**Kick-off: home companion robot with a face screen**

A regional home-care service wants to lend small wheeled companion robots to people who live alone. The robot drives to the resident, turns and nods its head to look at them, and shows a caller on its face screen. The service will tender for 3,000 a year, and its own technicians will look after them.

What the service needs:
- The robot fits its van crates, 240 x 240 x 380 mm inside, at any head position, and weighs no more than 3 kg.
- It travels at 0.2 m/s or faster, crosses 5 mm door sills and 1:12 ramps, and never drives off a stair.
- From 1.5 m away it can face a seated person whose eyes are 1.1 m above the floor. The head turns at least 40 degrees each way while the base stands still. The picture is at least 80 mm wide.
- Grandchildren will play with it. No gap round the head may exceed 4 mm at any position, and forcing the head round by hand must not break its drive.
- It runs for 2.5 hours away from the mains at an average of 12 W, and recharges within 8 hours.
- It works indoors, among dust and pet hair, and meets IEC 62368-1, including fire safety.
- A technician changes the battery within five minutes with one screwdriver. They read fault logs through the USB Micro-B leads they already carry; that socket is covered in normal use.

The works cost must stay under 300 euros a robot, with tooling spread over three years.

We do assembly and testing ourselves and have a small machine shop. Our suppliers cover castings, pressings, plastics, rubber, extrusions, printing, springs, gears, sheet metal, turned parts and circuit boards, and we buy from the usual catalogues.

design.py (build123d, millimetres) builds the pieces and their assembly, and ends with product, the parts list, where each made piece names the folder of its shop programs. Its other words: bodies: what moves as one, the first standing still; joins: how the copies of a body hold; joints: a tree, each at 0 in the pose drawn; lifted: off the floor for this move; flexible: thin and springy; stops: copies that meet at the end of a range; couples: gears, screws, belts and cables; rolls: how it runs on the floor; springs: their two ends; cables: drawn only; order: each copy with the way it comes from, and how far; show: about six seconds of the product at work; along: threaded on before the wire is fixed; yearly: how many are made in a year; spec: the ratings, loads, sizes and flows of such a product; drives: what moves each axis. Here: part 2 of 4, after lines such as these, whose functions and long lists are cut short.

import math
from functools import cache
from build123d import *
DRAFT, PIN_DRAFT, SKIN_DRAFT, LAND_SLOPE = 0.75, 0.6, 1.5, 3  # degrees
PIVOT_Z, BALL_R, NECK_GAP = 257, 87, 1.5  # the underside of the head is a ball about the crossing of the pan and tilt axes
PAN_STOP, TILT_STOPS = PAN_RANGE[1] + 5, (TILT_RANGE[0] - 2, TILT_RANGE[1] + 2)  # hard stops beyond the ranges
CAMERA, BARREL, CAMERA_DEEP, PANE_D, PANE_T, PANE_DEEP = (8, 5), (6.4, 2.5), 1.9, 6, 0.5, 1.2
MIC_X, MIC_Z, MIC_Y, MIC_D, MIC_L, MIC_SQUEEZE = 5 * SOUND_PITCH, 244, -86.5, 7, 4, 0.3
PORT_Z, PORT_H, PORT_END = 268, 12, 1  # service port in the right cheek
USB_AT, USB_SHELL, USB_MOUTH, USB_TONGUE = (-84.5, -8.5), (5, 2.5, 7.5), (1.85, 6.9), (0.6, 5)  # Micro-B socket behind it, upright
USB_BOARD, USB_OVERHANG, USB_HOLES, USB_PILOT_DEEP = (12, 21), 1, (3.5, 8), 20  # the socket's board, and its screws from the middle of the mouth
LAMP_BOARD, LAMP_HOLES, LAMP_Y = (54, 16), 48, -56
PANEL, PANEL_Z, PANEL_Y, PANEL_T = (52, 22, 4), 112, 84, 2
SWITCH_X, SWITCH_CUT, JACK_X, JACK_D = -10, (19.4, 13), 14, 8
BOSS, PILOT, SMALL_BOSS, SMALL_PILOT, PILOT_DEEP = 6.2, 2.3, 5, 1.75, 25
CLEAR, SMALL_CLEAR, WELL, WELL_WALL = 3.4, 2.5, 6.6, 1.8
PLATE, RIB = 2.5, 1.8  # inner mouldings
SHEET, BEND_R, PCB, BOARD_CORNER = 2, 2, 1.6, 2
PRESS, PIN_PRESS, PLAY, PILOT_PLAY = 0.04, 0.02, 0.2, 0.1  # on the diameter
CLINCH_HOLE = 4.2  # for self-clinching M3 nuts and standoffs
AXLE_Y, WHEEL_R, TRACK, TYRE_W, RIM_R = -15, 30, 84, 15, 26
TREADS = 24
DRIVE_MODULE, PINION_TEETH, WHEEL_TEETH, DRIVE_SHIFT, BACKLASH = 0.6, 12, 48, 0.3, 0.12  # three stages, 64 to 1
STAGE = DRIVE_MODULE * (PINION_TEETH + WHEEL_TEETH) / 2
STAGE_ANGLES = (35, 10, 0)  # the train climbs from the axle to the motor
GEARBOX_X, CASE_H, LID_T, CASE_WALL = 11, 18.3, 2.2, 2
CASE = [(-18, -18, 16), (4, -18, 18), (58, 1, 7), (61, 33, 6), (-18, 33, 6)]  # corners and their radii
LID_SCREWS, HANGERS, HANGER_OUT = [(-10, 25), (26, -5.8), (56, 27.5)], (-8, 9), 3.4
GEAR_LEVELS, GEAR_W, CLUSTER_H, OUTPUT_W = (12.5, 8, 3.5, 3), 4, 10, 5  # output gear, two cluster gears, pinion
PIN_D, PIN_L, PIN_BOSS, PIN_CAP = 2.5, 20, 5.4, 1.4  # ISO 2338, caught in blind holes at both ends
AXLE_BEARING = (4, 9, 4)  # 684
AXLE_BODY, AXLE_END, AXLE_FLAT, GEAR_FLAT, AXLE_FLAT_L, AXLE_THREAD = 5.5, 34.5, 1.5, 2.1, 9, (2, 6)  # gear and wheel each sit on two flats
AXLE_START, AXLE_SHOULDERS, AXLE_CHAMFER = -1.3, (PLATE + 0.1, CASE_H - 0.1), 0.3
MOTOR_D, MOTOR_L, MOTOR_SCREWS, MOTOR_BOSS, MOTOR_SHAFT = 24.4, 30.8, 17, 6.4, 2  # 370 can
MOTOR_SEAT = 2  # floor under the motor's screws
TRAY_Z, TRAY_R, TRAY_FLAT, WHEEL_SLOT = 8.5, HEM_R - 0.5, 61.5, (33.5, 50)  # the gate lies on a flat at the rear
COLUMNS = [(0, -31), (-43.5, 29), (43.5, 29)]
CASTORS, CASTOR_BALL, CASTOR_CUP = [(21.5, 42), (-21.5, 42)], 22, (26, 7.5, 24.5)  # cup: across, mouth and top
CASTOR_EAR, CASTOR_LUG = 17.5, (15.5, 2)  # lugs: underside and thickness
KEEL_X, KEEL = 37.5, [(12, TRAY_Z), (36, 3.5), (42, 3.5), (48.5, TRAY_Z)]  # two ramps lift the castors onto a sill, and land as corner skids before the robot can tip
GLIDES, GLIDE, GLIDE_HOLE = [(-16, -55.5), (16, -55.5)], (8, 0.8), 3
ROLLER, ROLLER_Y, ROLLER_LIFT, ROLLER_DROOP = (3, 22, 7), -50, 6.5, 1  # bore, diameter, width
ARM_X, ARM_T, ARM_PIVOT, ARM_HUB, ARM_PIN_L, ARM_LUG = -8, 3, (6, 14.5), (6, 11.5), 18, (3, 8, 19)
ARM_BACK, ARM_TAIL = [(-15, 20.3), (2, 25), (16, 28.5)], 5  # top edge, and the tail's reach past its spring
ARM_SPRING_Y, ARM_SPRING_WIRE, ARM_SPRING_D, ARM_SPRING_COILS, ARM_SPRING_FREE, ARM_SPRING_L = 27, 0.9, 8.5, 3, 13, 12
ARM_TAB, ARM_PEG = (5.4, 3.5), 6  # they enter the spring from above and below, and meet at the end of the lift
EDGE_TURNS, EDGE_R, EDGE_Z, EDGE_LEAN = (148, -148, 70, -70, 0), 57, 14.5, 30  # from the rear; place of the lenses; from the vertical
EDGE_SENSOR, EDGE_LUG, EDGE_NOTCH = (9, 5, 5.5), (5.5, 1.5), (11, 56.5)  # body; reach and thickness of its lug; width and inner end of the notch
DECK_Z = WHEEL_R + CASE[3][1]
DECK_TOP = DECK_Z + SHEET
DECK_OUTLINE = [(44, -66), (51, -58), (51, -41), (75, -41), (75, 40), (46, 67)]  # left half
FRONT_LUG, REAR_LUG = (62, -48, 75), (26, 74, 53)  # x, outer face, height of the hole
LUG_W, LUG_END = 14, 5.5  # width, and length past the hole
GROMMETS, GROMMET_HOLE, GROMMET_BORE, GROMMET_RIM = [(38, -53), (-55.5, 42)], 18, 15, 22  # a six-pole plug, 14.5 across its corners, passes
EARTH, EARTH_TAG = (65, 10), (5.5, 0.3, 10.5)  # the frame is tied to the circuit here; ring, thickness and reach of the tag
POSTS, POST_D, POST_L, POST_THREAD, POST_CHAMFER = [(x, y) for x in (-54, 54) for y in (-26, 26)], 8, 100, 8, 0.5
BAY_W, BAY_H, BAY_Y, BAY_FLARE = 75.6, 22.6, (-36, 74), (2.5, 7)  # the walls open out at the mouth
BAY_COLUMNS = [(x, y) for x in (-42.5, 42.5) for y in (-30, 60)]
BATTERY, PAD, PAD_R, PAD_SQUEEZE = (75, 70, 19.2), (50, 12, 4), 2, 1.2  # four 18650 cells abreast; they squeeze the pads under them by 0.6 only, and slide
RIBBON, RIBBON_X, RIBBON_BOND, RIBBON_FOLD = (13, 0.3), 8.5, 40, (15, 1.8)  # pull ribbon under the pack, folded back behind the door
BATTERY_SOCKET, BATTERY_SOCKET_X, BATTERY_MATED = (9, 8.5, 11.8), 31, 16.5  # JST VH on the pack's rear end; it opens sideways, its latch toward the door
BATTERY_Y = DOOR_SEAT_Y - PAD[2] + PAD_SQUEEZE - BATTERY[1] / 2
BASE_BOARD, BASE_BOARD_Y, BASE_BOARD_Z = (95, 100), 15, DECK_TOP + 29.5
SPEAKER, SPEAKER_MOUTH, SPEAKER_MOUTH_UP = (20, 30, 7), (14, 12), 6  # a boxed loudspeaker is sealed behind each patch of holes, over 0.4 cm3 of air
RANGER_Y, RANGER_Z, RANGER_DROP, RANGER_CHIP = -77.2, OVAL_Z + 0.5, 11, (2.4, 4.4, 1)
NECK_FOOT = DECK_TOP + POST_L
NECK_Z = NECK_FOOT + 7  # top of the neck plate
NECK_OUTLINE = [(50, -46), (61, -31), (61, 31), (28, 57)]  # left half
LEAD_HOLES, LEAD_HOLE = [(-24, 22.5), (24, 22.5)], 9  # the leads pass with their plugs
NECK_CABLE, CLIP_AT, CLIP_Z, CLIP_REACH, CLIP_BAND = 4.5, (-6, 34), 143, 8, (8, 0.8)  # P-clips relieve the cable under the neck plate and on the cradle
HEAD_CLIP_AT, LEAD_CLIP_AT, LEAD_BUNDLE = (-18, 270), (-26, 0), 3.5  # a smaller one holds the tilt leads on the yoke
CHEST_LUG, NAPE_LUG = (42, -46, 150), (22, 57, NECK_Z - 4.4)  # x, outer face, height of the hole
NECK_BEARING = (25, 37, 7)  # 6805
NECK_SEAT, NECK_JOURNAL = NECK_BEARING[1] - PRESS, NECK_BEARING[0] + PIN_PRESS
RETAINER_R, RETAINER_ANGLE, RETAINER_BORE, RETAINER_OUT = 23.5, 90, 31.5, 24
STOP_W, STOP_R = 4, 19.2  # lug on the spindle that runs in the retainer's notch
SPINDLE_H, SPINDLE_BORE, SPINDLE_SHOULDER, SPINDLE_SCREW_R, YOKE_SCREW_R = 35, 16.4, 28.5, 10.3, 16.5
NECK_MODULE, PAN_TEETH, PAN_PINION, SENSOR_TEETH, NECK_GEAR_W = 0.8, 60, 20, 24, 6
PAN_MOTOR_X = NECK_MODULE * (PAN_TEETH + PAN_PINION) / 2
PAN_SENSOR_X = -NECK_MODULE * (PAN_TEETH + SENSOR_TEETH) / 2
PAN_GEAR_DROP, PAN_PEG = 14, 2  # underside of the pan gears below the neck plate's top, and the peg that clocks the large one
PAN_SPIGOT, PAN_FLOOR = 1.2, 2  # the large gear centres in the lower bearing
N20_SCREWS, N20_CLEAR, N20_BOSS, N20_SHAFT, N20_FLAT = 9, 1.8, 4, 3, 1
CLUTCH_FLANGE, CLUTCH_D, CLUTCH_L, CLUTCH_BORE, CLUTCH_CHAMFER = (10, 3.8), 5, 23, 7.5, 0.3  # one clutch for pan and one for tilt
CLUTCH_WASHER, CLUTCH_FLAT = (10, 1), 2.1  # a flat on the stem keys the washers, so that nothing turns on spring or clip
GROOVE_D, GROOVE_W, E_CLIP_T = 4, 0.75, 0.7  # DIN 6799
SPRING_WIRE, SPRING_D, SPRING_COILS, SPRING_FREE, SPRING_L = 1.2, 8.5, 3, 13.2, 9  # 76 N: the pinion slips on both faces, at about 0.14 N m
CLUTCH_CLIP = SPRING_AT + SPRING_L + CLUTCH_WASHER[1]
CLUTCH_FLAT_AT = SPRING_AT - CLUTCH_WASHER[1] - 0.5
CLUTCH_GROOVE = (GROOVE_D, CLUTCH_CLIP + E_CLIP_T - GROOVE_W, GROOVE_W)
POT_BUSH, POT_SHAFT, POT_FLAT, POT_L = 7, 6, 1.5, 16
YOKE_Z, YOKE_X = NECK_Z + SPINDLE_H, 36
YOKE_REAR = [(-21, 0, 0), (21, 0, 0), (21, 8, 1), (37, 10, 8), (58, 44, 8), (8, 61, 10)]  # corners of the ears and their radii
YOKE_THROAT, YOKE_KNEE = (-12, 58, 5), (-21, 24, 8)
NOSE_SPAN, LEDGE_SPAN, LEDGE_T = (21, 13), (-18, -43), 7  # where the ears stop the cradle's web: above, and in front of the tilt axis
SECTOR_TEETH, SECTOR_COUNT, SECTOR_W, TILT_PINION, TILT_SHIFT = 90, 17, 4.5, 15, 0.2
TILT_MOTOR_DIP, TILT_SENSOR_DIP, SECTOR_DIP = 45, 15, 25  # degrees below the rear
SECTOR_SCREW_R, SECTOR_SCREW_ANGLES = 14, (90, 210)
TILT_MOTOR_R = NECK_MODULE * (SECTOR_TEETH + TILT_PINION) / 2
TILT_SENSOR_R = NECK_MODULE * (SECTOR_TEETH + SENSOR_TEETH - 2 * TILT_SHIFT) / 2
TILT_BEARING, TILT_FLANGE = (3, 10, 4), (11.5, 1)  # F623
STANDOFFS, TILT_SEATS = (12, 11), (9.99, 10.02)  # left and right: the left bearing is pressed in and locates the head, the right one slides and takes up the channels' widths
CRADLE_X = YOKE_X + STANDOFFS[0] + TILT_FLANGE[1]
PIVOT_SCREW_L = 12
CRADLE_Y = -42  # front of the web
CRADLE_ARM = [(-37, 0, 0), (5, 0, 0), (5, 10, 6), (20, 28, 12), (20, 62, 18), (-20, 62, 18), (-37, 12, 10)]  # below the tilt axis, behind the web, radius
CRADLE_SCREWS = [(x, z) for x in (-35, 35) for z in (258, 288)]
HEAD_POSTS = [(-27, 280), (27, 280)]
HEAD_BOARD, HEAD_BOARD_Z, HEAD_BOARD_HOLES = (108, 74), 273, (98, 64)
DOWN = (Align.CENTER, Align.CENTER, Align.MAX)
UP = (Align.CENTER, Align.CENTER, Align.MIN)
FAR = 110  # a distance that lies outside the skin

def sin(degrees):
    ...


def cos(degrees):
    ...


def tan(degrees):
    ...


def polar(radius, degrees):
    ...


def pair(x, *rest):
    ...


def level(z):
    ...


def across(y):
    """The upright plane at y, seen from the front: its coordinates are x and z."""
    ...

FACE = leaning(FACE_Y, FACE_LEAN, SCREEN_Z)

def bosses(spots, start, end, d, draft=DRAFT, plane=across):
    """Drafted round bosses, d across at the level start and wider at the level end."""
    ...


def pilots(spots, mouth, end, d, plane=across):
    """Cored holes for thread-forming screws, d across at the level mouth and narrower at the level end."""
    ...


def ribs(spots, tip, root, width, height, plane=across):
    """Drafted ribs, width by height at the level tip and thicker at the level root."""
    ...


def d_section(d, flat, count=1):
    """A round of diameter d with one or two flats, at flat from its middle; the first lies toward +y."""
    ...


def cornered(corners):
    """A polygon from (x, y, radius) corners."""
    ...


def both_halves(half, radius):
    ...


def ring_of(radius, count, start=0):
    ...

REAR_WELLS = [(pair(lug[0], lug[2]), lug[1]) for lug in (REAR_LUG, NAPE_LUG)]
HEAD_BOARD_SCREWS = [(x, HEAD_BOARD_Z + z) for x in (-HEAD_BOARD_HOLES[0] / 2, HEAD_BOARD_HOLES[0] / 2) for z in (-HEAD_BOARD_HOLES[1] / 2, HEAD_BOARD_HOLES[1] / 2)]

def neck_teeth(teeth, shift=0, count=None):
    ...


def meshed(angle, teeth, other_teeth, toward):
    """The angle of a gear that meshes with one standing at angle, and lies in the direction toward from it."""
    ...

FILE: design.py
def make_tilt_sector():
    rim = NECK_MODULE * (SECTOR_TEETH / 2 - 1.25 - TILT_SHIFT) - 2.2
    screws = [polar(SECTOR_SCREW_R, angle) for angle in SECTOR_SCREW_ANGLES]
    with BuildPart() as sector:
        teeth = neck_teeth(SECTOR_TEETH, -TILT_SHIFT, SECTOR_COUNT)
        extrude(teeth, SECTOR_W, dir=(0, 0, 1))
        Cone(rim + 0.1, rim, SECTOR_W - PLATE, align=UP, mode=Mode.SUBTRACT)
        with BuildSketch(level(SECTOR_W)):
            Circle(SECTOR_SCREW_R + 4.5)
        extrude(amount=-PLATE)
        add(bosses(screws, SECTOR_W - 8, SECTOR_W - PLATE, BOSS, plane=level))
        Hole((TILT_FLANGE[0] + PILOT_PLAY) / 2)  # centres on the bearing's flange
        with BuildSketch(level(SECTOR_W)):
            Rectangle(2 * SECTOR_SCREW_R, CLINCH_HOLE + 1, rotation=SECTOR_DIP - 90, align=(Align.MIN, Align.CENTER))  # guides the head down over the standoff
        extrude(amount=-PLATE, mode=Mode.SUBTRACT)
        with Locations(*screws):
            Hole(PILOT / 2)
    return sector.part


# ---------------------------------------------------------------- wheel drives; z runs outward along the axle

TRAIN = [(0, 0)]  # axle, the two gear pins, motor
for stage_angle in STAGE_ANGLES:
    TRAIN.append((TRAIN[-1][0] + STAGE * cos(stage_angle), TRAIN[-1][1] + STAGE * sin(stage_angle)))
MOTOR_HOLES = [(TRAIN[3][0], TRAIN[3][1] + way * MOTOR_SCREWS / 2) for way in (-1, 1)]
CASE_TOP = CASE[3][1]


def case_outline(inset):
    return offset(cornered(CASE), -inset, mode=Mode.PRIVATE).face()


def make_gear_case():
    bore, seat, width = AXLE_BEARING
    with BuildPart() as case:
        extrude(cornered(CASE), CASE_H, taper=DRAFT)
        with BuildSketch(level(CASE_H)):
            add(cornered(CASE))
            offset(amount=-CASE_WALL - 0.2)
        extrude(amount=PLATE - CASE_H, taper=DRAFT, mode=Mode.SUBTRACT)
        add(bosses(LID_SCREWS, CASE_H, PLATE, SMALL_BOSS, plane=level))
        for spot, gear in zip(TRAIN[1:3], GEAR_LEVELS[1:3]):
            add(bosses([spot], gear - 0.15, PLATE, PIN_BOSS, plane=level))
        add(bosses([(0, 0)], PLATE - width - 1.5, 0, seat + 4, plane=level) + bosses(TRAIN[1:3], -PIN_CAP, 0, PIN_BOSS, plane=level))
        with BuildSketch(Plane.XZ.offset(-CASE_TOP)) as hangers:
            with Locations(*[(x, 0) for x in HANGERS]):
                Trapezoid(BOSS + 0.2, HANGER_OUT, 90 - 2 * DRAFT, rotation=180, align=(Align.CENTER, Align.MIN))
                with Locations((0, -HANGER_OUT)):
                    Circle((BOSS + 0.2) / 2 - HANGER_OUT * tan(2 * DRAFT))
        extrude(amount=8)
        with BuildSketch(Plane.XZ.offset(-CASE_TOP)):
            with Locations(*[(x, -HANGER_OUT) for x in HANGERS]):
                Circle(PILOT / 2)
        extrude(amount=8, mode=Mode.SUBTRACT)
        with Locations((0, 0, PLATE)):
            Cylinder((seat - PRESS) / 2, width, align=DOWN, mode=Mode.SUBTRACT)
            Cone((seat - 0.8) / 2, (seat + 0.8) / 2, 0.8, align=DOWN, mode=Mode.SUBTRACT)
        for spots, d in (([(0, 0)], seat - 2), (TRAIN[3:], MOTOR_BOSS + 0.1), (MOTOR_HOLES, CLEAR)):
            with Locations(*spots):
                Hole(d / 2)
        with Locations(*[(*spot, MOTOR_SEAT) for spot in MOTOR_HOLES]):
            Cylinder(BOSS / 2, PLATE - MOTOR_SEAT, align=UP, mode=Mode.SUBTRACT)
        with Locations(*TRAIN[1:3]):
            Cylinder((PIN_D - PIN_PRESS) / 2, PIN_L, align=UP, mode=Mode.SUBTRACT)
        add(pilots(LID_SCREWS, CASE_H, CASE_H - 9, SMALL_PILOT, level), mode=Mode.SUBTRACT)
    return case.part


def make_gear_lid():
    bore, seat, width = AXLE_BEARING
    with BuildPart() as lid:
        with BuildSketch():
            add(cornered(CASE))
            offset(amount=-0.25)
        extrude(amount=LID_T)
        with BuildSketch():  # spigot that finds the case's wall
            add(cornered(CASE))
            offset(amount=-CASE_WALL - 0.35)
            add(case_outline(CASE_WALL + 1.55), mode=Mode.SUBTRACT)
            with Locations(*LID_SCREWS):
                Circle(2 * SMALL_BOSS, mode=Mode.SUBTRACT)
            Circle(17.5, mode=Mode.SUBTRACT)
        extrude(amount=-1)
        for spot, gear in zip(TRAIN[1:3], GEAR_LEVELS[1:3]):
            add(bosses([spot], gear + CLUSTER_H + 0.15 - CASE_H, 0, PIN_BOSS, plane=level))
        add(bosses([(0, 0)], width + 1.2, LID_T, seat + 4, plane=level) + bosses(TRAIN[1:3], LID_T + PIN_CAP, LID_T, PIN_BOSS, plane=level))
        Cylinder((seat - PRESS) / 2, width, align=UP, mode=Mode.SUBTRACT)
        Cone((seat + 0.8) / 2, (seat - 0.8) / 2, 0.8, align=UP, mode=Mode.SUBTRACT)
        for spots, d in (([(0, 0)], seat - 2), (LID_SCREWS, SMALL_CLEAR)):
            with Locations(*spots):
                Hole(d / 2)
        with Locations(*[(*spot, PIN_L + PLAY - CASE_H) for spot in TRAIN[1:3]]):
            Cylinder((PIN_D + 0.1) / 2, PIN_L, align=DOWN, mode=Mode.SUBTRACT)
    return lid.part


def make_axle():
    with BuildPart() as axle:
        with Locations((0, 0, AXLE_START)):
            Cylinder(AXLE_BEARING[0] / 2, AXLE_END - AXLE_START, align=UP)
        chamfer(axle.edges().filter_by(GeomType.CIRCLE), AXLE_CHAMFER)
        with Locations((0, 0, AXLE_SHOULDERS[0])):
            Cylinder(AXLE_BODY / 2, AXLE_SHOULDERS[1] - AXLE_SHOULDERS[0], align=UP)
        for flat, start in ((GEAR_FLAT, GEAR_LEVELS[0]), (AXLE_FLAT, AXLE_END - AXLE_FLAT_L)):
            with Locations(*[(0, way * (flat + AXLE_BODY / 2), start) for way in (-1, 1)]):
                Box(AXLE_BODY, AXLE_BODY, AXLE_FLAT_L, align=UP, mode=Mode.SUBTRACT)
        with Locations((0, 0, AXLE_END)):
            Hole(AXLE_THREAD[0] / 2, AXLE_THREAD[1])
            Hole(0.8, AXLE_THREAD[1] + 1.5)
    return axle.part


WHEEL_AT = TRACK / 2 - GEARBOX_X


def wheel_rim():
    """The hub's envelope: its rim with a notched bead that keys the tyre."""
    with BuildPart() as rim:
        Cone(RIM_R + 0.15, RIM_R, TYRE_W / 2, align=UP)
        mirror(about=Plane.XY)
        with BuildSketch():
            Circle(RIM_R + 1.2)
            with PolarLocations(RIM_R + 2.2, 12):
                Circle(1.8, mode=Mode.SUBTRACT)
        extrude(amount=1, both=True)
    return rim.part


def make_wheel_hub():
    end, side = AXLE_END - WHEEL_AT, TYRE_W / 2
    with BuildPart() as hub:
        add(wheel_rim())
        with Locations((0, 0, end)):
            Cone(RIM_R - 1.8, RIM_R - 2.05, end + side, align=DOWN, mode=Mode.SUBTRACT)
        with Locations((0, 0, end + 2)):
            Cone(RIM_R - 2.05, RIM_R - 1.9, side - end - 2, align=UP, mode=Mode.SUBTRACT)
        add(bosses([(0, 0)], end - AXLE_FLAT_L + 0.3, end, 8.4, plane=level))
        for k in range(6):
            add([Rot(0, 0, 60 * k) * rib for rib in ribs([(14, 0)], end - 6, end, 21.6, 1.2, plane=level)])
        extrude(level(end) * d_section(AXLE_BEARING[0] + 0.06, AXLE_FLAT + 0.03, 2), -AXLE_FLAT_L, mode=Mode.SUBTRACT)
        Hole(1.1)
    return hub.part


def make_tyre():
    with BuildPart() as tyre:
        Cylinder(WHEEL_R, TYRE_W)
        fillet(tyre.edges().filter_by(GeomType.CIRCLE), 3)
        with PolarLocations(WHEEL_R, TREADS, 180 / TREADS):
            Box(1.6, 1.4, TYRE_W, mode=Mode.SUBTRACT)
        add(wheel_rim(), mode=Mode.SUBTRACT)
    return tyre.part


# ---------------------------------------------------------------- frame

EDGES = [Rot(0, 0, turn) * Pos(0, EDGE_R, EDGE_Z) * Rot(EDGE_LEAN, 0, 0) for turn in EDGE_TURNS]  # each looks along its -z
EDGE_SEATS = [edge * Pos(0, -EDGE_LUG[0], EDGE_SENSOR[2] - EDGE_LUG[1]) for edge in EDGES]
CASTOR_SCREWS = [(x + way * CASTOR_EAR, y) for x, y in CASTORS for way in (-1, 1)]
TRAY_TOP = TRAY_Z + PLATE
ROLLER_Z, ARM_REACH = ROLLER[1] / 2, ARM_PIVOT[0] - ROLLER_Y
ROLLER_SLOT_Y = ROLLER_Y + ROLLER[1] / 2 + 1
ARM_SIDE = ARM_X - ARM_T / 2
ARM_LUGS = (ARM_SIDE - PLAY - ARM_LUG[0] / 2, ARM_SIDE + ARM_HUB[1] + PLAY + ARM_LUG[0] / 2)
ARM_RANGE = [round(math.degrees(travel / ARM_REACH), 2) for travel in (-ROLLER_DROOP, ROLLER_LIFT)]
ARM_SEAT_Z = TRAY_TOP + ARM_SPRING_L
ARM_PEG_TOP = ARM_SEAT_Z - ARM_TAB[1] - (ARM_SPRING_Y + ARM_TAB[0] / 2 - ARM_PIVOT[0]) * sin(ARM_RANGE[1])
ARM_PIN_HOLE = PIN_D - PIN_PRESS


def tray_blank():
    """The tray as moulded, in the robot's frame."""
    cup = CASTOR_CUP[0]
    with BuildPart() as saddle:  # an edge sensor's lug lies on one of its slopes, and its body against the other
        rear, seat = EDGES[-1], EDGE_SEATS[-1]
        with BuildSketch(level(TRAY_TOP)):
            with Locations((0, seat.position.Y + 2)):
                Rectangle(4.6, 9)
        extrude(amount=EDGE_Z, taper=DRAFT)
        split(bisect_by=Plane(seat), keep=Keep.BOTTOM)
        split(bisect_by=Plane(rear * Plane.XZ.offset(EDGE_SENSOR[1] / 2).location), keep=Keep.TOP)
    with BuildPart() as keels:
        add(ribs(pair(KEEL_X, (KEEL[0][0] + KEEL[-1][0]) / 2), 0, TRAY_Z, RIB, 50, plane=level))
        extrude(Plane.YZ * cornered([(y, z, 0 if z == TRAY_Z else 8) for y, z in KEEL]), FAR, both=True, mode=Mode.INTERSECT)
    with BuildPart() as tray:
        with BuildSketch(level(TRAY_Z)):
            Circle(TRAY_R)
            with Locations((0, TRAY_FLAT)):
                Rectangle(TRAY_R, 10, align=(Align.CENTER, Align.MIN), mode=Mode.SUBTRACT)
            with Locations(*pair(WHEEL_SLOT[0] + 20, AXLE_Y)):
                RectangleRounded(40, WHEEL_SLOT[1], 3, mode=Mode.SUBTRACT)
            with Locations((ARM_SIDE - 0.7, ROLLER_SLOT_Y)):
                Rectangle(ROLLER[2] / 2 - ARM_SIDE + 3.8, 30, align=(Align.MIN, Align.MAX), mode=Mode.SUBTRACT)
            with Locations(*[Rot(0, 0, turn) * Pos(0, EDGE_NOTCH[1]) for turn in EDGE_TURNS]):
                Rectangle(EDGE_NOTCH[0], 10, align=(Align.CENTER, Align.MIN), mode=Mode.SUBTRACT)
        extrude(amount=PLATE)
        add([*(Rot(0, 0, turn) * saddle.part for turn in EDGE_TURNS), keels.part])
        add(bosses(COLUMNS, DECK_Z, TRAY_Z, WELL + 2 * WELL_WALL, plane=level))
        add(bosses(CASTORS, TRAY_TOP + 3, TRAY_TOP, cup + 4, plane=level) + bosses(CASTOR_SCREWS, CASTOR_LUG[0], TRAY_TOP, SMALL_BOSS + 0.6, plane=level))
        add(ribs([(ARM_LUGS[1], 2)], TRAY_TOP + 9, TRAY_TOP, 1.4, 62, plane=level) + ribs([(0, ARM_SPRING_Y)], TRAY_TOP + 6, TRAY_TOP, 79, 1.4, plane=level))
        add(ribs([(x, ARM_PIVOT[0]) for x in ARM_LUGS], ARM_LUG[2], TRAY_TOP, *ARM_LUG[:2], plane=level))
        add(bosses([(ARM_X, ARM_SPRING_Y)], TRAY_TOP, DECK_Z, ARM_SPRING_D + 1, plane=level), mode=Mode.SUBTRACT)
        add(bosses([(ARM_X, ARM_SPRING_Y)], ARM_PEG_TOP, TRAY_TOP, ARM_PEG, plane=level))
        add(pilots([(ARM_X, ARM_SPRING_Y)], TRAY_Z, ARM_PEG_TOP - 2, ARM_PEG - 3, level), mode=Mode.SUBTRACT)
        add(bosses(COLUMNS, DECK_Z - PLATE, TRAY_Z, WELL, plane=level), mode=Mode.SUBTRACT)
        with BuildSketch(Plane.YZ):
            with Locations(ARM_PIVOT):
                Circle(ARM_PIN_HOLE / 2)
        extrude(amount=ARM_LUG[0] - ARM_LUGS[0], both=True, mode=Mode.SUBTRACT)
        add(bosses(CASTORS, TRAY_Z, CASTOR_LUG[0], cup + PLAY, plane=level) + pilots(CASTOR_SCREWS, CASTOR_LUG[0], TRAY_Z + 1.2, SMALL_PILOT, level), mode=Mode.SUBTRACT)
        with Locations(*COLUMNS):
            Hole(CLEAR / 2)
        with Locations(*GLIDES):
            Hole(GLIDE_HOLE / 2)
    return tray.part


def make_tray():
    with BuildPart() as tray:
        add(tray_blank())
        with Locations(*EDGE_SEATS):
            Hole(SMALL_PILOT / 2, 9)
    return tray.part


def make_roller_arm():
    """Its flat side lies on z = 0; x and y are the robot's y and z. It droops onto the end of the tray's slot, and its tab meets the tray's peg."""
    foot = TRAY_TOP - (ARM_PIVOT[0] - ROLLER_SLOT_Y) * sin(ARM_RANGE[0])
    end, tab, knee = ARM_SPRING_Y + ARM_TAIL, ARM_TAB[0] / 2, ARM_SPRING_Y - ARM_SPRING_D / 2 - 2
    with BuildPart() as arm:
        with BuildSketch():
            add(cornered([(ROLLER_Y, ROLLER_Z - 2.5, 0), (ROLLER_SLOT_Y - 2, foot, 3), (ARM_PIVOT[0] + 5, foot, 4), (knee, ARM_SEAT_Z, 1), (ARM_SPRING_Y - tab, ARM_SEAT_Z, 0),
                          (ARM_SPRING_Y - tab, ARM_SEAT_Z - ARM_TAB[1], 0), (ARM_SPRING_Y + tab, ARM_SEAT_Z - ARM_TAB[1], 0), (ARM_SPRING_Y + tab, ARM_SEAT_Z, 0), (end, ARM_SEAT_Z, 0),
                          (end, ARM_BACK[-1][1], 3), *((y, z, 10) for y, z in reversed(ARM_BACK)), (ROLLER_Y, ROLLER_Z + 2.5, 0)]))
            with Locations((ROLLER_Y, ROLLER_Z)):
                Circle(BOSS / 2 + 0.2)
            with Locations(ARM_PIVOT):
                Circle(ARM_HUB[0] / 2 + 0.2)
        extrude(amount=ARM_T)
        add(bosses([ARM_PIVOT], ARM_HUB[1], ARM_T, ARM_HUB[0], plane=level))
        with Locations((ROLLER_Y, ROLLER_Z, ARM_T)):
            Cone(BOSS / 2, 2.5, -ROLLER[2] / 2 - ARM_SIDE - ARM_T, align=UP)  # bears on the roller's inner ring
        for spot, d in ((ARM_PIVOT, PIN_D + PLAY), ((ROLLER_Y, ROLLER_Z), PILOT + 0.1)):
            with Locations(spot):
                Hole(d / 2)
    return arm.part


def make_roller_spring():
    with BuildPart() as spring:
        Cylinder(ARM_SPRING_D / 2, ARM_SPRING_L, align=UP)
        Hole(ARM_SPRING_D / 2 - ARM_SPRING_WIRE)
    return spring.part


def lug(start, outer, height):
    """Side view of a lug that leaves the deck at y = start, and ends height above or below it with its outer face at y = outer."""
    out, up = math.copysign(1, outer), height > 0
    near, far = (SHEET, 0) if up else (0, SHEET)
    return cornered([(start, far, 0), (outer, far, BEND_R + SHEET), (outer, height, 0), (outer - out * SHEET, height, 0), (outer - out * SHEET, near, BEND_R), (start, near, 0)])


GEARBOXES = [Pos(0, AXLE_Y, WHEEL_R) * Rot(0, 0, turn) * Plane.YZ.offset(GEARBOX_X).location for turn in (0, 180)]
HANGER_SCREWS = [tuple((box * Pos(x, 0, -HANGER_OUT)).position)[:2] for box in GEARBOXES for x in HANGERS]


def make_deck():
    with BuildPart() as deck:
        extrude(both_halves(DECK_OUTLINE, 2), SHEET)
        for (x, outer, hole), start, d in ((FRONT_LUG, DECK_OUTLINE[2][1], CLEAR), (REAR_LUG, DECK_OUTLINE[-1][1], CLINCH_HOLE)):
            for side in (-x, x):
                extrude(Plane.YZ.offset(side) * lug(start, outer, hole - DECK_Z + math.copysign(LUG_END, hole - DECK_Z)), LUG_W / 2, both=True)
            with BuildSketch(across(outer)):
                with Locations(*pair(x, hole - DECK_Z)):
                    Circle(d / 2)
            extrude(amount=2 * SHEET, both=True, mode=Mode.SUBTRACT)
        for spots, d in (([*POSTS, *BAY_COLUMNS, *HANGER_SCREWS], CLEAR), ([*COLUMNS, EARTH], CLINCH_HOLE), (GROMMETS, GROMMET_HOLE)):
            with Locations(*spots):
                Hole(d / 2)
    return deck.part


def make_post():
    with BuildPart() as post:
        Cylinder(POST_D / 2, POST_L, align=UP)
        chamfer(post.edges().filter_by(GeomType.CIRCLE), POST_CHAMFER)
        with Locations(level(POST_L), Plane.XY.rotated((180, 0, 0))):
            Hole(1.5, POST_THREAD)
            Hole(1.25, POST_THREAD + 2)
    return post.part


def make_battery_bay():
    length, middle, wall = BAY_Y[1] - BAY_Y[0], sum(BAY_Y) / 2, BAY_W / 2 + 1.2
    with BuildPart() as bay:
        with BuildSketch(level(BAY_H)):
            with Locations((0, middle)):
                RectangleRounded(BAY_W + 5.5, length, 1)
            with Locations(*BAY_COLUMNS):
                Circle(BOSS / 2 + 0.9)
            with Locations((0, BAY_Y[1])):
                RectangleRounded(BAY_W + 5.5 + 2 * BAY_FLARE[0], BAY_Y[1] - BAY_COLUMNS[1][1], 1, align=(Align.CENTER, Align.MAX))
        extrude(amount=PLATE)
        for z, half in ((0, RIB / 2), (BAY_H, RIB / 2 + BAY_H * tan(DRAFT))):
            with BuildSketch(level(z)):
                grow = half - RIB / 2
                path = [(wall, BAY_Y[0] + 1.5 - grow), (wall, BAY_Y[1] - 1.5 - BAY_FLARE[1]), (wall + BAY_FLARE[0], BAY_Y[1] - 1.5 + grow)]
                Polygon(*[(x + half, y) for x, y in path], *[(x - half, y) for x, y in reversed(path)], align=None)
        add(mirror(loft(ruled=True), Plane.YZ, Mode.PRIVATE))
        add(ribs([(0, BATTERY_Y - BATTERY[1] / 2 - 1.2)], 4, BAY_H, BAY_W + 2, RIB, plane=level))  # the battery stops here
        add(bosses(BAY_COLUMNS, 0, BAY_H, BOSS + 0.6, plane=level) + bosses(BAY_COLUMNS, BASE_BOARD_Z - DECK_TOP, BAY_H + PLATE, BOSS, plane=level))
        add(pilots(BAY_COLUMNS, 0, 13, PILOT, level) + pilots(BAY_COLUMNS, BASE_BOARD_Z - DECK_TOP, 16, PILOT, level), mode=Mode.SUBTRACT)
    return bay.part


def make_foam_pad():
    with BuildPart() as pad:
        with BuildSketch():
            RectangleRounded(PAD[0], PAD[1], PAD_R)
        extrude(amount=PAD[2])
    return pad.part


# ---------------------------------------------------------------- neck

RETAINER_SCREWS = ring_of(RETAINER_R, 3, RETAINER_ANGLE)
YOKE_SCREWS = ring_of(YOKE_SCREW_R, 4, 45)


def make_neck_plate():
    """Its top face lies on z = 0."""
    bore, seat, width = NECK_BEARING
    foot = NECK_FOOT - NECK_Z
    with BuildPart() as plate:
        extrude(both_halves(NECK_OUTLINE, 4), -PLATE)
        add(bosses([(0, 0)], 2 * width, 0, seat + 4.4, plane=level) + bosses(RETAINER_SCREWS, 2 * width, 0, BOSS - 0.4, plane=level))
        add(bosses(POSTS, foot, -PLATE, POST_D, plane=level) + bosses([CLIP_AT], CLIP_Z - NECK_Z, -PLATE, BOSS, plane=level))
        add(ribs([(0, POSTS[0][1]), (0, POSTS[1][1] + 3)], foot + 0.5, -PLATE, 2 * POSTS[2][0] + 2, 1.5, plane=level) + ribs(pair(POSTS[2][0], 0), foot + 0.5, -PLATE, 1.5, 2 * POSTS[1][1], plane=level))
        x, outer, hole = CHEST_LUG
        for side in (-x, x):
            for z, more in ((hole - NECK_Z - 5, 0), (-PLATE, 0.6)):
                with BuildSketch(level(z)):
                    with Locations((side, outer)):
                        Rectangle(10 + more, PLATE + more, align=(Align.CENTER, Align.MIN))
            loft(ruled=True)
        with BuildSketch(across(outer)):
            with Locations(*pair(x, hole - NECK_Z)):
                Circle(CLEAR / 2)
        extrude(amount=-2 * PLATE, mode=Mode.SUBTRACT)
        x, outer, hole = NAPE_LUG
        with BuildSketch(across(outer)):
            with Locations(*pair(x, hole - NECK_Z)):
                Circle(BOSS / 2)
                Trapezoid(BOSS + 0.2, 2.5, 88, rotation=180, align=(Align.CENTER, Align.MAX))
                Circle(PILOT / 2, mode=Mode.SUBTRACT)
        extrude(amount=9)
        Cylinder(NECK_SEAT / 2, 2 * width, align=UP, mode=Mode.SUBTRACT)
        with Locations((0, 0, 2 * width)):
            Cone(seat / 2 - 0.5, seat / 2 + 0.5, 1, align=DOWN, mode=Mode.SUBTRACT)
        add(pilots(RETAINER_SCREWS, 2 * width, 0, PILOT, level), mode=Mode.SUBTRACT)
        add(pilots([CLIP_AT], CLIP_Z - NECK_Z, CLIP_Z - NECK_Z + 11, PILOT, level) + pilots([CLIP_AT], 0, CLIP_Z - NECK_Z + 13.5, CLEAR, level), mode=Mode.SUBTRACT)
        for spots, d in (([(0, 0)], seat - 4), (POSTS, CLEAR), (LEAD_HOLES, LEAD_HOLE), ([(PAN_SENSOR_X, 0)], POT_BUSH + PILOT_PLAY),
                         ([(PAN_MOTOR_X, 0)], N20_BOSS + PILOT_PLAY), ([(PAN_MOTOR_X, way * N20_SCREWS / 2) for way in (-1, 1)], N20_CLEAR)):
            with Locations(*spots):
                Hole(d / 2)
    return plate.part


def retainer_opening():
    """The bore, with the notch whose ends stop the spindle's lug."""
    apex, (ahead, aside) = -STOP_W / 2 / sin(PAN_STOP), polar(FAR, PAN_STOP)
    with BuildSketch() as opening:
        Circle(STOP_R + 0.6)
        Polygon((0, apex), (aside, apex + ahead), (-aside, apex + ahead), align=None, mode=Mode.INTERSECT)
        Circle(RETAINER_BORE / 2)
    return opening.sketch


def make_retainer():
    with BuildPart() as retainer:
        with BuildSketch() as outline:
            Circle(RETAINER_OUT)
            with Locations(*RETAINER_SCREWS):
                Circle(4.6)
            fillet(outline.vertices().filter_by(lambda v: abs(math.hypot(v.X, v.Y) - RETAINER_OUT) < 0.01 and abs(v.Y) > 0.01), 2)
            add(retainer_opening(), mode=Mode.SUBTRACT)
            with Locations(*RETAINER_SCREWS):
                Circle(CLEAR / 2, mode=Mode.SUBTRACT)
        extrude(amount=SHEET)
    return retainer.part


def make_spindle():
    journal, seats, shoulder, bore = NECK_JOURNAL / 2, 2 * NECK_BEARING[2], SPINDLE_SHOULDER / 2, SPINDLE_BORE / 2
    flange = SPINDLE_H - PLATE
    with BuildPart() as spindle:
        with BuildSketch(Plane.XZ):
            Polygon((bore, PAN_SPIGOT), (journal - 0.5, PAN_SPIGOT), (journal, PAN_SPIGOT + 0.5), (journal, seats), (shoulder, seats), (shoulder + 0.3, flange), (YOKE_SCREW_R + 4.5, flange), (YOKE_SCREW_R + 4.5, SPINDLE_H),
                    (shoulder - 2.2, SPINDLE_H), (shoulder - 2.5, seats + 3), (bore + 0.3, seats - 0.5), align=None)
        revolve(axis=Axis.Z)
        add(bosses(YOKE_SCREWS, SPINDLE_H - 9, flange, BOSS, plane=level))
        add(ribs([(0, STOP_R - 3)], seats + 0.4, flange, STOP_W, 6, plane=level))  # stop lug
        add(pilots(YOKE_SCREWS, SPINDLE_H, SPINDLE_H - 9, PILOT, level), mode=Mode.SUBTRACT)
        add(pilots([*ring_of(SPINDLE_SCREW_R, 3), (-SPINDLE_SCREW_R, 0)], PAN_SPIGOT, PAN_SPIGOT + 9, SMALL_PILOT, level), mode=Mode.SUBTRACT)
    return spindle.part

def make_clutch_hub():
    """Carries a neck pinion, which a spring presses on its flange: it slips when the head is forced, and spares the motor's gears."""
    (flange, flange_l), (groove, groove_at, groove_w) = CLUTCH_FLANGE, CLUTCH_GROOVE
    with BuildPart() as hub:
        with BuildSketch(Plane.XZ):
            Polygon((N20_SHAFT / 2, 0), (flange / 2 - CLUTCH_CHAMFER, 0), (flange / 2, CLUTCH_CHAMFER), (flange / 2, flange_l), (CLUTCH_D / 2, flange_l), (CLUTCH_D / 2, groove_at), (groove / 2, groove_at),
                    (groove / 2, groove_at + groove_w), (CLUTCH_D / 2, groove_at + groove_w), (CLUTCH_D / 2, CLUTCH_L - CLUTCH_CHAMFER), (CLUTCH_D / 2 - CLUTCH_CHAMFER, CLUTCH_L),
                    (0, CLUTCH_L), (0, CLUTCH_BORE + 0.9), (N20_SHAFT / 2, CLUTCH_BORE), align=None)
        revolve(axis=Axis.Z)
        with BuildSketch(Plane.XZ):
            with Locations((0, flange_l / 2)):
                Circle(1)  # M2 set screw
        extrude(amount=-flange, mode=Mode.SUBTRACT)
        with Locations((0, CLUTCH_FLAT, CLUTCH_FLAT_AT)):
            Box(CLUTCH_D, CLUTCH_D, CLUTCH_L, align=(Align.CENTER, Align.MIN, Align.MIN), mode=Mode.SUBTRACT)
    return hub.part


def clutch_washer_hole():
    return d_section(CLUTCH_D + PLAY, CLUTCH_FLAT + PLAY / 2)


def make_clutch_washer():
    with BuildPart() as washer:
        Cylinder(CLUTCH_WASHER[0] / 2, CLUTCH_WASHER[1], align=UP)
        extrude(clutch_washer_hole(), CLUTCH_WASHER[1], mode=Mode.SUBTRACT)
    return washer.part


def make_clutch_spring():
    with BuildPart() as spring:
        Cylinder(SPRING_D / 2, SPRING_L, align=UP)
        Hole(SPRING_D / 2 - SPRING_WIRE)
    return spring.part


def u_bracket(half_width, side_view):
    """A channel bent from sheet: its web lies on z = 0, and both legs have the outline side_view in (y, z)."""
    height, inner = FAR, half_width - SHEET
    profile = cornered([(-half_width, height, 0), (-half_width, 0, BEND_R + SHEET), (half_width, 0, BEND_R + SHEET), (half_width, height, 0),
                        (inner, height, 0), (inner, SHEET, BEND_R), (-inner, SHEET, BEND_R), (-inner, height, 0)])
    with BuildPart() as bracket:
        extrude(Plane.XZ * profile, FAR, both=True)
        extrude(Plane.YZ * cornered(side_view), FAR, both=True, mode=Mode.INTERSECT)
    return bracket.part


TILT_MOTOR_AT, TILT_SENSOR_AT = polar(TILT_MOTOR_R, -TILT_MOTOR_DIP), polar(TILT_SENSOR_R, -TILT_SENSOR_DIP)
SECTOR_SCREWS = [polar(SECTOR_SCREW_R, angle - SECTOR_DIP) for angle in SECTOR_SCREW_ANGLES]


def nodded(y, z, tilt):
    """Where a point of the head, given from the tilt axis, lies on the yoke's ear at this tilt."""
    return y * cos(tilt) + z * sin(tilt), PIVOT_Z - YOKE_Z + z * cos(tilt) - y * sin(tilt)


WEB_FOOT = -CRADLE_ARM[1][0]
NOSE = [(*nodded(CRADLE_Y + SHEET, z, TILT_STOPS[1]), 1) for z in NOSE_SPAN]  # meets the back of the web, looking up
LEDGE = [(*nodded(y, z, TILT_STOPS[0]), radius) for y, z, radius in  # meets its lower edge, looking down
         ((LEDGE_SPAN[0], WEB_FOOT, 5), (LEDGE_SPAN[1], WEB_FOOT, 0.5), (LEDGE_SPAN[1], WEB_FOOT - LEDGE_T, 2))]
YOKE_EAR = [*YOKE_REAR, *NOSE, YOKE_THROAT, *LEDGE, YOKE_KNEE]


def make_yoke():
    side = Plane.YZ.shift_origin((0, 0, PIVOT_Z - YOKE_Z))
    with BuildPart() as yoke:
        add(u_bracket(YOKE_X, YOKE_EAR))
        Hole(GROMMET_HOLE / 2)
        with Locations(*YOKE_SCREWS):
            Hole(CLEAR / 2)
        with Locations(LEAD_CLIP_AT):
            Hole(1.5)  # M3
        with BuildSketch(side):
            Circle(CLINCH_HOLE / 2)  # the tilt axis
        extrude(amount=YOKE_X, both=True, mode=Mode.SUBTRACT)
        with BuildSketch(side):
            with Locations(TILT_SENSOR_AT):
                Circle((POT_BUSH + PILOT_PLAY) / 2)
            with Locations(TILT_MOTOR_AT):
                Circle((N20_BOSS + PILOT_PLAY) / 2)
                with GridLocations(N20_SCREWS, 0, 2, 1):
                    Circle(N20_CLEAR / 2)
        extrude(amount=YOKE_X, mode=Mode.SUBTRACT)
    return yoke.part


def make_cradle():
    """Carries the head on the tilt bearings and spreads the computer's heat. z runs to the rear, y downward from the tilt axis."""
    side = Plane((0, 0, -CRADLE_Y), x_dir=(0, 0, 1), z_dir=(1, 0, 0))
    with BuildPart() as cradle:
        add(u_bracket(CRADLE_X, CRADLE_ARM))
        with Locations(*[(x, PIVOT_Z - z) for x, z in CRADLE_SCREWS + HEAD_POSTS]):
            Hole(CLEAR / 2)
        with Locations((HEAD_CLIP_AT[0], PIVOT_Z - HEAD_CLIP_AT[1])):
            Hole(1.5)  # M3
        for way, seat in zip((1, -1), TILT_SEATS):
            with BuildSketch(side):
                Circle(seat / 2)
            extrude(amount=way * CRADLE_X, mode=Mode.SUBTRACT)
        with BuildSketch(side):
            with Locations(*SECTOR_SCREWS):
                Circle(CLEAR / 2)
        extrude(amount=CRADLE_X, mode=Mode.SUBTRACT)
    return cradle.part


# ---------------------------------------------------------------- circuit boards, bare

def bare_board(size, holes):
    with BuildPart() as board:
        with BuildSketch():
            RectangleRounded(*size, BOARD_CORNER)
            for spots, d in holes:
                with Locations(*spots):
                    Circle(d / 2, mode=Mode.SUBTRACT)
        extrude(amount=PCB)
    return board.part


BASE_BOARD_DRILLS = [([(x, y - BASE_BOARD_Y) for x, y in BAY_COLUMNS], 3.2)]
HEAD_BOARD_DRILLS = [([(x, HEAD_BOARD_Z - z) for x, z in HEAD_BOARD_SCREWS], SMALL_CLEAR), ([(x, HEAD_BOARD_Z - z) for x, z in CRADLE_SCREWS], BOSS + 1)]
LAMP_BOARD_DRILLS = [(pair(LAMP_HOLES / 2, 0), SMALL_CLEAR)]


def make_base_board():
    with BuildPart() as board:
        add(bare_board(BASE_BOARD, BASE_BOARD_DRILLS))
    return board.part


def make_head_board():
    with BuildPart() as board:
        add(bare_board(HEAD_BOARD, HEAD_BOARD_DRILLS))
    return board.part


def make_lamp_board():
    with BuildPart() as board:
        add(bare_board(LAMP_BOARD, LAMP_BOARD_DRILLS))
    return board.part


# ---------------------------------------------------------------- bought parts

SCREW_HEADS = {1.6: (3.2, 1.3), 2: (4, 1.6), 2.2: (4.2, 1.8), 2.9: (5.5, 2.4), 3: (5.6, 2.4)}  # ISO 7045 and pan-head thread-forming screws


@cache
def make_pan_screw(d, length):
    head, height = SCREW_HEADS[d]
    point = (0.1 * d, 0.8 * d) if d in (2.2, 2.9) else (0.38 * d, 0.12 * d)
    with BuildPart() as screw:
        with BuildSketch(Plane.XZ):
            Polygon((0, -length), (point[0], -length), (d / 2, point[1] - length), (d / 2, 0), (head / 2, 0), (head / 2, height / 2), (0.42 * head, 0.85 * height), (0.3 * head, height), (0, height), align=None)
        revolve(axis=Axis.Z)
        with BuildSketch(level(height)):
            Rectangle(0.5 * head, 0.12 * head)
            Rectangle(0.12 * head, 0.5 * head)
        extrude(amount=-0.55 * height, mode=Mode.SUBTRACT)
    return screw.part


def make_pivot_screw():
    with BuildPart() as screw:
        Cylinder(2.75, 3, align=UP)
        Cylinder(1.5, PIVOT_SCREW_L, align=DOWN)
        with BuildSketch(level(3)):
            RegularPolygon(1.25, 6, major_radius=False)
        extrude(amount=-1.5, mode=Mode.SUBTRACT)
    return screw.part


def make_standoff(length):
    with BuildPart() as standoff:
        Cylinder(CLINCH_HOLE / 2, length, align=UP)
        Hole(1.5)
    return standoff.part


def make_set_screw():
    with BuildPart() as screw:
        Cylinder(1, 4, align=DOWN)
        chamfer(screw.edges().sort_by(Axis.Z)[0], 0.25)
        with BuildSketch():
            RegularPolygon(0.45, 6, major_radius=False)
        extrude(amount=-1.2, mode=Mode.SUBTRACT)
    return screw.part


@cache
def make_ring(bore, outside, width):
    """Washers and bearing rings."""
    with BuildPart() as ring:
        Cylinder(outside / 2, width, align=UP)
        Hole(bore / 2)
    return ring.part


@cache
def make_nut(d, flats, height):
    with BuildPart() as nut:
        with BuildSketch():
            RegularPolygon(flats / 2, 6, major_radius=False)
            Circle(d / 2, mode=Mode.SUBTRACT)
        extrude(amount=height)
    return nut.part


def make_e_clip():
    with BuildPart() as clip:
        with BuildSketch():
            Circle(4.5)
            Circle(GROOVE_D / 2, mode=Mode.SUBTRACT)
            Rectangle(3.35, 5, align=(Align.CENTER, Align.MIN), mode=Mode.SUBTRACT)
        extrude(amount=E_CLIP_T)
    return clip.part


def make_clinch_nut():
    with BuildPart() as nut:
        Cylinder(3.15, 1.5, align=UP)
        Cylinder(CLINCH_HOLE / 2, 0.9, align=DOWN)
        Hole(1.5)
    return nut.part


def make_cable_clip(cable):
    """The face that seats on the boss lies on z = 0; the loop stands on it, at +x."""
    width, band = CLIP_BAND
    with BuildPart() as clip:
        with BuildSketch(Plane.XZ):
            with Locations((CLIP_REACH, 0)):
                Rectangle(CLIP_REACH + width / 2, 2 * band, align=(Align.MAX, Align.MIN))
            with Locations((CLIP_REACH, cable / 2 + band)):
                Circle(cable / 2 + band)
                Circle(cable / 2 - 0.1, mode=Mode.SUBTRACT)
        extrude(amount=width / 2, both=True)
        Hole(CLEAR / 2)
    return clip.part


def make_pin(length):
    with BuildPart() as pin:
        Cylinder(PIN_D / 2, length, align=UP)
        chamfer(pin.edges().filter_by(GeomType.CIRCLE), 0.25)
    return pin.part


def make_tilt_bearing_outer():
    bore, outside, width = TILT_BEARING
    with BuildPart() as ring:
        Cylinder(outside / 2, width, align=UP)
        Cylinder(TILT_FLANGE[0] / 2, TILT_FLANGE[1], align=UP)
        Hole(2.5)
        with Locations((0, 0, 0), (0, 0, width)):
            Cylinder(4, 0.6, mode=Mode.SUBTRACT)  # the shields lie below the faces
    return ring.part


def make_wheel_motor():
    with BuildPart() as motor:
        Cylinder(MOTOR_D / 2, MOTOR_L, align=DOWN)
        fillet(motor.edges().sort_by(Axis.Z)[-1], 1)
        Cylinder(MOTOR_BOSS / 2, 1.7, align=UP)
        with Locations(*pair(9, 0, -MOTOR_L)):
            Box(0.5, 2, 4.5, align=DOWN)  # terminals, soldered to the encoder's board
        with Locations((0, 0, -MOTOR_L - 2)):
            Cylinder(11.5, PCB, align=DOWN)
            with Locations((0, 9.5, -PCB)):
                Box(11, 3.5, 4.5, align=DOWN)  # six-pole socket
        Hole(MOTOR_SHAFT / 2 + 0.03)
        with Locations((0, -MOTOR_SCREWS / 2), (0, MOTOR_SCREWS / 2)):
            Hole(1.5, 3.5)
    return motor.part


def make_wheel_motor_rotor():
    with BuildPart() as rotor:
        with Locations((0, 0, -MOTOR_L - 7.7)):
            Cylinder(MOTOR_SHAFT / 2, MOTOR_L + 16, align=UP)
            Cylinder(7, 3, align=UP)  # encoder magnet
        with Locations((0, 0, GEAR_LEVELS[3])):
            Cylinder((MOTOR_SHAFT + PRESS) / 2, GEAR_W + 1, align=UP)
    return rotor.part


def make_neck_motor():
    with BuildPart() as motor:
        Box(12, 10, 1.5, align=DOWN)
        with Locations((0, 0, -8)):
            Box(12, 10, 1, align=DOWN)
        with Locations((4.9, -3.9, -0.5), (-4.9, 3.9, -0.5)):
            Cylinder(1, 8, align=DOWN)
        with Locations((-1.8, -1.8, -8.2)):
            Cylinder(2.9, 3.2, align=UP)  # a middle gear
        Cylinder(N20_BOSS / 2, 0.8, align=UP)
        Cylinder(N20_SHAFT / 2 + 0.03, 4, mode=Mode.SUBTRACT)
        with Locations(*pair(N20_SCREWS / 2, 0)):
            Cylinder(0.8, 4, mode=Mode.SUBTRACT)
        with BuildSketch(level(-9)):
            Circle(6)
            Rectangle(13, 10, mode=Mode.INTERSECT)
        extrude(amount=-15)
        with Locations((0, 0, -24)):
            Cylinder(2.5, 1, align=DOWN)  # rear bearing
        with Locations(*pair(4, 0, -24)):
            Box(0.4, 1.8, 3, align=DOWN)
    return motor.part


def make_neck_motor_shaft():
    with BuildPart() as shaft:
        with Locations((0, 0, -4.5)):
            Cylinder(N20_SHAFT / 2, 14.5, align=UP)
        with BuildSketch(level(-4.5)):
            Circle(3.3)
            with PolarLocations(3.5, 22):
                Rectangle(0.9, 0.5)  # teeth of the last gear
        extrude(amount=2.8)
        with Locations((0, N20_FLAT, 1)):
            Box(N20_SHAFT, N20_SHAFT, 9, align=(Align.CENTER, Align.MIN, Align.MIN), mode=Mode.SUBTRACT)
    return shaft.part


def make_potentiometer():
    """The face that seats on the panel lies on z = 0."""
    with BuildPart() as pot:
        with Locations((0, -1, 0)):
            Box(9.5, 11.5, 10, align=DOWN)
        Cylinder(POT_BUSH / 2, 5, align=UP)
        with Locations(*[(x, -7, -7) for x in (-2.5, 0, 2.5)]):
            Box(0.8, 1, 6.5, align=DOWN)
        with Locations((0, 0, -3)):
            Cylinder(POT_SHAFT / 2 + 0.03, 9, align=UP, mode=Mode.SUBTRACT)
    return pot.part


def make_potentiometer_shaft():
    with BuildPart() as shaft:
        with Locations((0, 0, -2.95)):
            Cylinder(POT_SHAFT / 2, POT_L + 2.95, align=UP)
        with Locations((0, 0, PAN_GEAR_DROP)):
            add(make_ring(GROOVE_D, 2 * POT_SHAFT, GROOVE_W), mode=Mode.SUBTRACT)
        with Locations((0, POT_FLAT, PAN_GEAR_DROP - NECK_GEAR_W)):
            Box(POT_SHAFT, POT_SHAFT, POT_L, align=(Align.CENTER, Align.MIN, Align.MIN), mode=Mode.SUBTRACT)
    return shaft.part


def make_castor_housing():
    """The floor lies on z = 0."""
    (cup, mouth, top), (lug, thickness) = CASTOR_CUP, CASTOR_LUG
    with BuildPart() as housing:
        with Locations((0, 0, mouth)):
            Cylinder(cup / 2, top - mouth, align=UP)
        fillet(housing.edges().sort_by(Axis.Z)[-1], 7)
        chamfer(housing.edges().sort_by(Axis.Z)[0], 1)
        with BuildSketch(level(lug)):
            SlotCenterToCenter(2 * CASTOR_EAR, 6)
            with Locations(*pair(CASTOR_EAR, 0)):
                Circle(SMALL_CLEAR / 2, mode=Mode.SUBTRACT)
        extrude(amount=thickness)
        with Locations((0, 0, CASTOR_BALL / 2)):
            Sphere(CASTOR_BALL / 2 + 0.1, mode=Mode.SUBTRACT)
    return housing.part


def make_castor_ball():
    with BuildPart() as ball:
        with Locations((0, 0, CASTOR_BALL / 2)):
            Sphere(CASTOR_BALL / 2)
    return ball.part


def make_roller_tyre():
    bore, d, width = ROLLER
    with BuildPart() as roller:
        Cylinder(d / 2, width, align=UP)
        fillet(roller.edges().filter_by(GeomType.CIRCLE), 2.5)
        Hole(2.6)
        with Locations((0, 0, 0), (0, 0, width)):
            Cylinder(5, 1, mode=Mode.SUBTRACT)  # the shields lie below the faces
    return roller.part


def make_glide():
    with BuildPart() as glide:
        Cylinder(GLIDE[0] / 2, GLIDE[1], align=DOWN)
        fillet(glide.edges().sort_by(Axis.Z)[0], 0.6)
        Cylinder((GLIDE_HOLE + 2 * PRESS) / 2, PLATE + 1, align=UP)
        chamfer(glide.edges().sort_by(Axis.Z)[-1], 0.5)
    return glide.part


def make_edge_sensor():
    """It looks along -z from the middle of its lenses."""
    reach, thickness = EDGE_LUG
    with BuildPart() as sensor:
        Box(*EDGE_SENSOR, align=UP)
        with BuildSketch(level(EDGE_SENSOR[2])):
            SlotCenterPoint((0, -reach / 2), (0, -reach), 4.6)
            with Locations((0, -reach)):
                Circle(SMALL_CLEAR / 2, mode=Mode.SUBTRACT)
        extrude(amount=-thickness)
        with BuildSketch():
            with Locations(*pair(2.2, 0)):
                Circle(1)  # emitter and receiver
        extrude(amount=0.4, mode=Mode.SUBTRACT)
    return sensor.part


def make_ranger():
    with BuildPart() as ranger:
        with Locations((0, -5.5, 0)):
            Box(10, 18, 1, align=DOWN)
        Box(*RANGER_CHIP, align=UP)
        with Locations((0, -RANGER_DROP)):
            Hole(SMALL_CLEAR / 2)
    return ranger.part


def make_grommet():
    with BuildPart() as grommet:
        Cylinder(GROMMET_HOLE / 2, SHEET, align=UP)
        with Locations((0, 0, -1), (0, 0, SHEET + 1)):
            Cylinder(GROMMET_RIM / 2, 2)
        Hole(GROMMET_BORE / 2)
    return grommet.part


def make_earth_tag():
    ring, thickness, reach = EARTH_TAG
    with BuildPart() as tag:
        with BuildSketch():
            Circle(ring / 2)
            SlotCenterPoint((reach / 2, 0), (reach, 0), 3)
            Circle(1.6, mode=Mode.SUBTRACT)
            with Locations((reach, 0)):
                Circle(0.7, mode=Mode.SUBTRACT)
        extrude(amount=thickness)
    return tag.part


def make_battery():
    with BuildPart() as pack:
        Box(*BATTERY, align=DOWN)
        fillet(pack.edges().filter_by(Axis.Y), 8)
        with Locations((BATTERY_SOCKET_X, (BATTERY[1] + BATTERY_SOCKET[1]) / 2, -BATTERY[2] / 2)):
            Box(*BATTERY_SOCKET)
    return pack.part


def make_pull_ribbon():
    """Its bonded end lies under z = 0, and the pack ends at y = 0."""
    (width, thickness), (reach, fold) = RIBBON, RIBBON_FOLD
    inner = fold / 2
    with BuildPart() as ribbon:
        with BuildSketch(Plane.YZ):
            with Locations((reach - inner, inner)):
                Circle(inner + thickness)
                Circle(inner, mode=Mode.SUBTRACT)
                Rectangle(fold, 2 * fold, align=(Align.MAX, Align.CENTER), mode=Mode.SUBTRACT)
            with Locations((reach - inner, 0)):
                Rectangle(RIBBON_BOND + reach - inner, thickness, align=Align.MAX)
            with Locations((reach - inner, fold)):
                Rectangle(reach - fold, thickness, align=(Align.MAX, Align.MIN))
        extrude(amount=width / 2, both=True)
    return ribbon.part


def make_speaker():
    """The face of its gasket lies on z = 0."""
    with BuildPart() as speaker:
        with BuildSketch():
            RectangleRounded(*SPEAKER[:2], 2)
        extrude(amount=-SPEAKER[2])
        with BuildSketch():
            with Locations((0, SPEAKER_MOUTH_UP)):
                RectangleRounded(*SPEAKER_MOUTH, 1)  # the diaphragm lies here
        extrude(amount=-0.8, mode=Mode.SUBTRACT)
    return speaker.part


def make_switch():
    with BuildPart() as switch:
        Box(19, 12.7, 11, align=DOWN)
        Box(21, 15, 2, align=UP)
        with BuildSketch(Plane.XZ):
            Polygon((-8.3, 2), (8.3, 2), (8.3, 5), (0, 3.2), (-8.3, 3), align=None)
        extrude(amount=5, both=True)
        with BuildSketch(Plane.XZ):  # sprung wedges that catch behind the panel
            Polygon((9.4, -PANEL_T), (10.2, -PANEL_T), (9.4, -8), align=None)
            mirror(about=Plane.YZ)
        extrude(amount=2.8, both=True)
        with Locations(*pair(3.5, 0, -11)):
            Box(0.8, 4.8, 6, align=DOWN)
    return switch.part


def make_jack():
    with BuildPart() as jack:
        Cylinder(5, 2, align=UP)
        Cylinder(JACK_D / 2, 8, align=DOWN)
        Cylinder(3.25, 13, align=DOWN)
        with BuildSketch(level(2)):
            Circle(2.8)
            Circle(1, mode=Mode.SUBTRACT)
        extrude(amount=-9.5, mode=Mode.SUBTRACT)
    return jack.part


@cache
def make_slab(length, width, thickness):
    """Flat bought parts: panel, glass, computer module, heat pad, antenna."""
    with BuildPart() as slab:
        with BuildSketch():
            RectangleRounded(length, width, 1.5)
        extrude(amount=thickness)
    return slab.part


def make_camera():
    with BuildPart() as camera:
        Cylinder(BARREL[0] / 2, BARREL[1], align=DOWN)
        with Locations((0, 0, -BARREL[1])):
            Box(CAMERA[0], CAMERA[0], CAMERA[1] - BARREL[1], align=DOWN)
        Hole(0.9, 0.4)
    return camera.part


def make_microphone():
    with BuildPart() as microphone:
        Cylinder(MIC_D / 2, MIC_L, align=DOWN)
        Hole(2.2, 0.8)
    return microphone.part


def make_service_socket():
    """The middle of its mouth lies on the origin, and its board behind it, toward +y."""
    depth, thickness, width = USB_SHELL
    with BuildPart() as socket:
        Box(*USB_SHELL, align=(Align.MIN, Align.CENTER, Align.CENTER))
        with BuildSketch(across(thickness / 2)):
            with Locations((USB_OVERHANG + USB_BOARD[0] / 2, 0)):
                RectangleRounded(*USB_BOARD, 1)
            with Locations(*[(USB_HOLES[0], way * USB_HOLES[1]) for way in (-1, 1)]):
                Circle(SMALL_CLEAR / 2, mode=Mode.SUBTRACT)
        extrude(amount=-PCB)
        with BuildSketch(Plane.YZ) as mouth:  # USB 2.0 Micro-B
            Rectangle(*USB_MOUTH)
            chamfer(mouth.vertices().group_by(Axis.X)[-1], 0.75)
            with Locations((-0.35, 0)):
                Rectangle(*USB_TONGUE, mode=Mode.SUBTRACT)
        extrude(amount=depth - 1.5, mode=Mode.SUBTRACT)
    return socket.part


# ---------------------------------------------------------------- places

TO_REAR, TO_FRONT, TO_FLOOR, TO_LEFT = Rot(-90, 0, 0), Rot(90, 0, 0), Rot(180, 0, 0), Rot(0, 90, 0)  # where a piece's z points


def upright(spots, z, way=Rot()):
    return [Pos(x, y, z) * way for x, y in spots]


def lengthwise(spots, y, way=TO_REAR):
    return [Pos(x, y, z) * way for x, z in spots]


def in_gearboxes(spots, z, way=Rot()):
    return [box * place for box in GEARBOXES for place in upright(spots, z, way)]


def on_face(x, up, depth):
    return FACE.location * Pos(x, up, -depth)


def on_tilt_axis(x, at=(0, 0), angle=0):
    return Pos(x, at[0], PIVOT_Z + at[1]) * Plane.YZ.location * Rot(0, 0, angle)


TRAIN_ANGLES = [0]
for stage_angle in STAGE_ANGLES:
    TRAIN_ANGLES.append(meshed(TRAIN_ANGLES[-1], WHEEL_TEETH, PINION_TEETH, stage_angle))
PAN_MOTOR = Pos(PAN_MOTOR_X, 0, NECK_Z) * Rot(0, 0, -90) * Rot(0, 180, 0)
PAN_SENSOR = Pos(PAN_SENSOR_X, 0, NECK_Z)
PAN_SENSOR_TURN = Rot(0, 0, meshed(0, PAN_TEETH, SENSOR_TEETH, 180))
TILT_MOTOR = on_tilt_axis(YOKE_X - SHEET, TILT_MOTOR_AT)
TILT_PINION_TURN = Rot(0, 0, meshed(-SECTOR_DIP, SECTOR_TEETH, TILT_PINION, -TILT_MOTOR_DIP))
NECK_SHAFTS = [PAN_MOTOR, TILT_MOTOR * Rot(0, 0, -90 - TILT_MOTOR_DIP)]  # their flats face away from the gears
CLUTCHES = [shaft * Pos(0, 0, PAN_GEAR_DROP - NECK_GEAR_W - CLUTCH_FLANGE[1]) for shaft in NECK_SHAFTS]
TILT_SENSOR = on_tilt_axis(YOKE_X - SHEET, TILT_SENSOR_AT)
TILT_SENSOR_TURN = Rot(0, 0, meshed(-SECTOR_DIP, SECTOR_TEETH, SENSOR_TEETH, -TILT_SENSOR_DIP))
SENSOR_SHAFTS = [PAN_SENSOR * PAN_SENSOR_TURN * Rot(0, 180, 0), TILT_SENSOR * TILT_SENSOR_TURN]
E_CLIPS = [clutch * Pos(0, 0, CLUTCH_CLIP) for clutch in CLUTCHES] + [shaft * Pos(0, 0, PAN_GEAR_DROP + GROOVE_W - E_CLIP_T) for shaft in SENSOR_SHAFTS]
CLINCH_NUTS = upright(COLUMNS, DECK_TOP) + upright([EARTH], DECK_Z, TO_FLOOR) + lengthwise(REAR_WELLS[0][0], REAR_LUG[1] - SHEET, TO_FRONT)
CABLE_CLIPS = [Pos(*CLIP_AT, CLIP_Z) * Rot(0, 180, 0), *lengthwise([HEAD_CLIP_AT], CRADLE_Y + SHEET)]
LEAD_CLIP = Pos(*LEAD_CLIP_AT, YOKE_Z + SHEET)
CLIP_SCREW = Pos(0, 0, 2 * CLIP_BAND[1])
PIVOTS = [Rot(0, 0, turn) * Pos(YOKE_X - SHEET, 0, PIVOT_Z) * TO_LEFT for turn in (0, 180)]
TILT_BEARINGS = [pivot * Pos(0, 0, length) for pivot, length in zip(PIVOTS, STANDOFFS)]
ROLLER_AT = Pos(-ROLLER[2] / 2, ROLLER_Y, ROLLER_Z) * TO_LEFT
USB_PLACE = Pos(*USB_AT, PORT_Z)
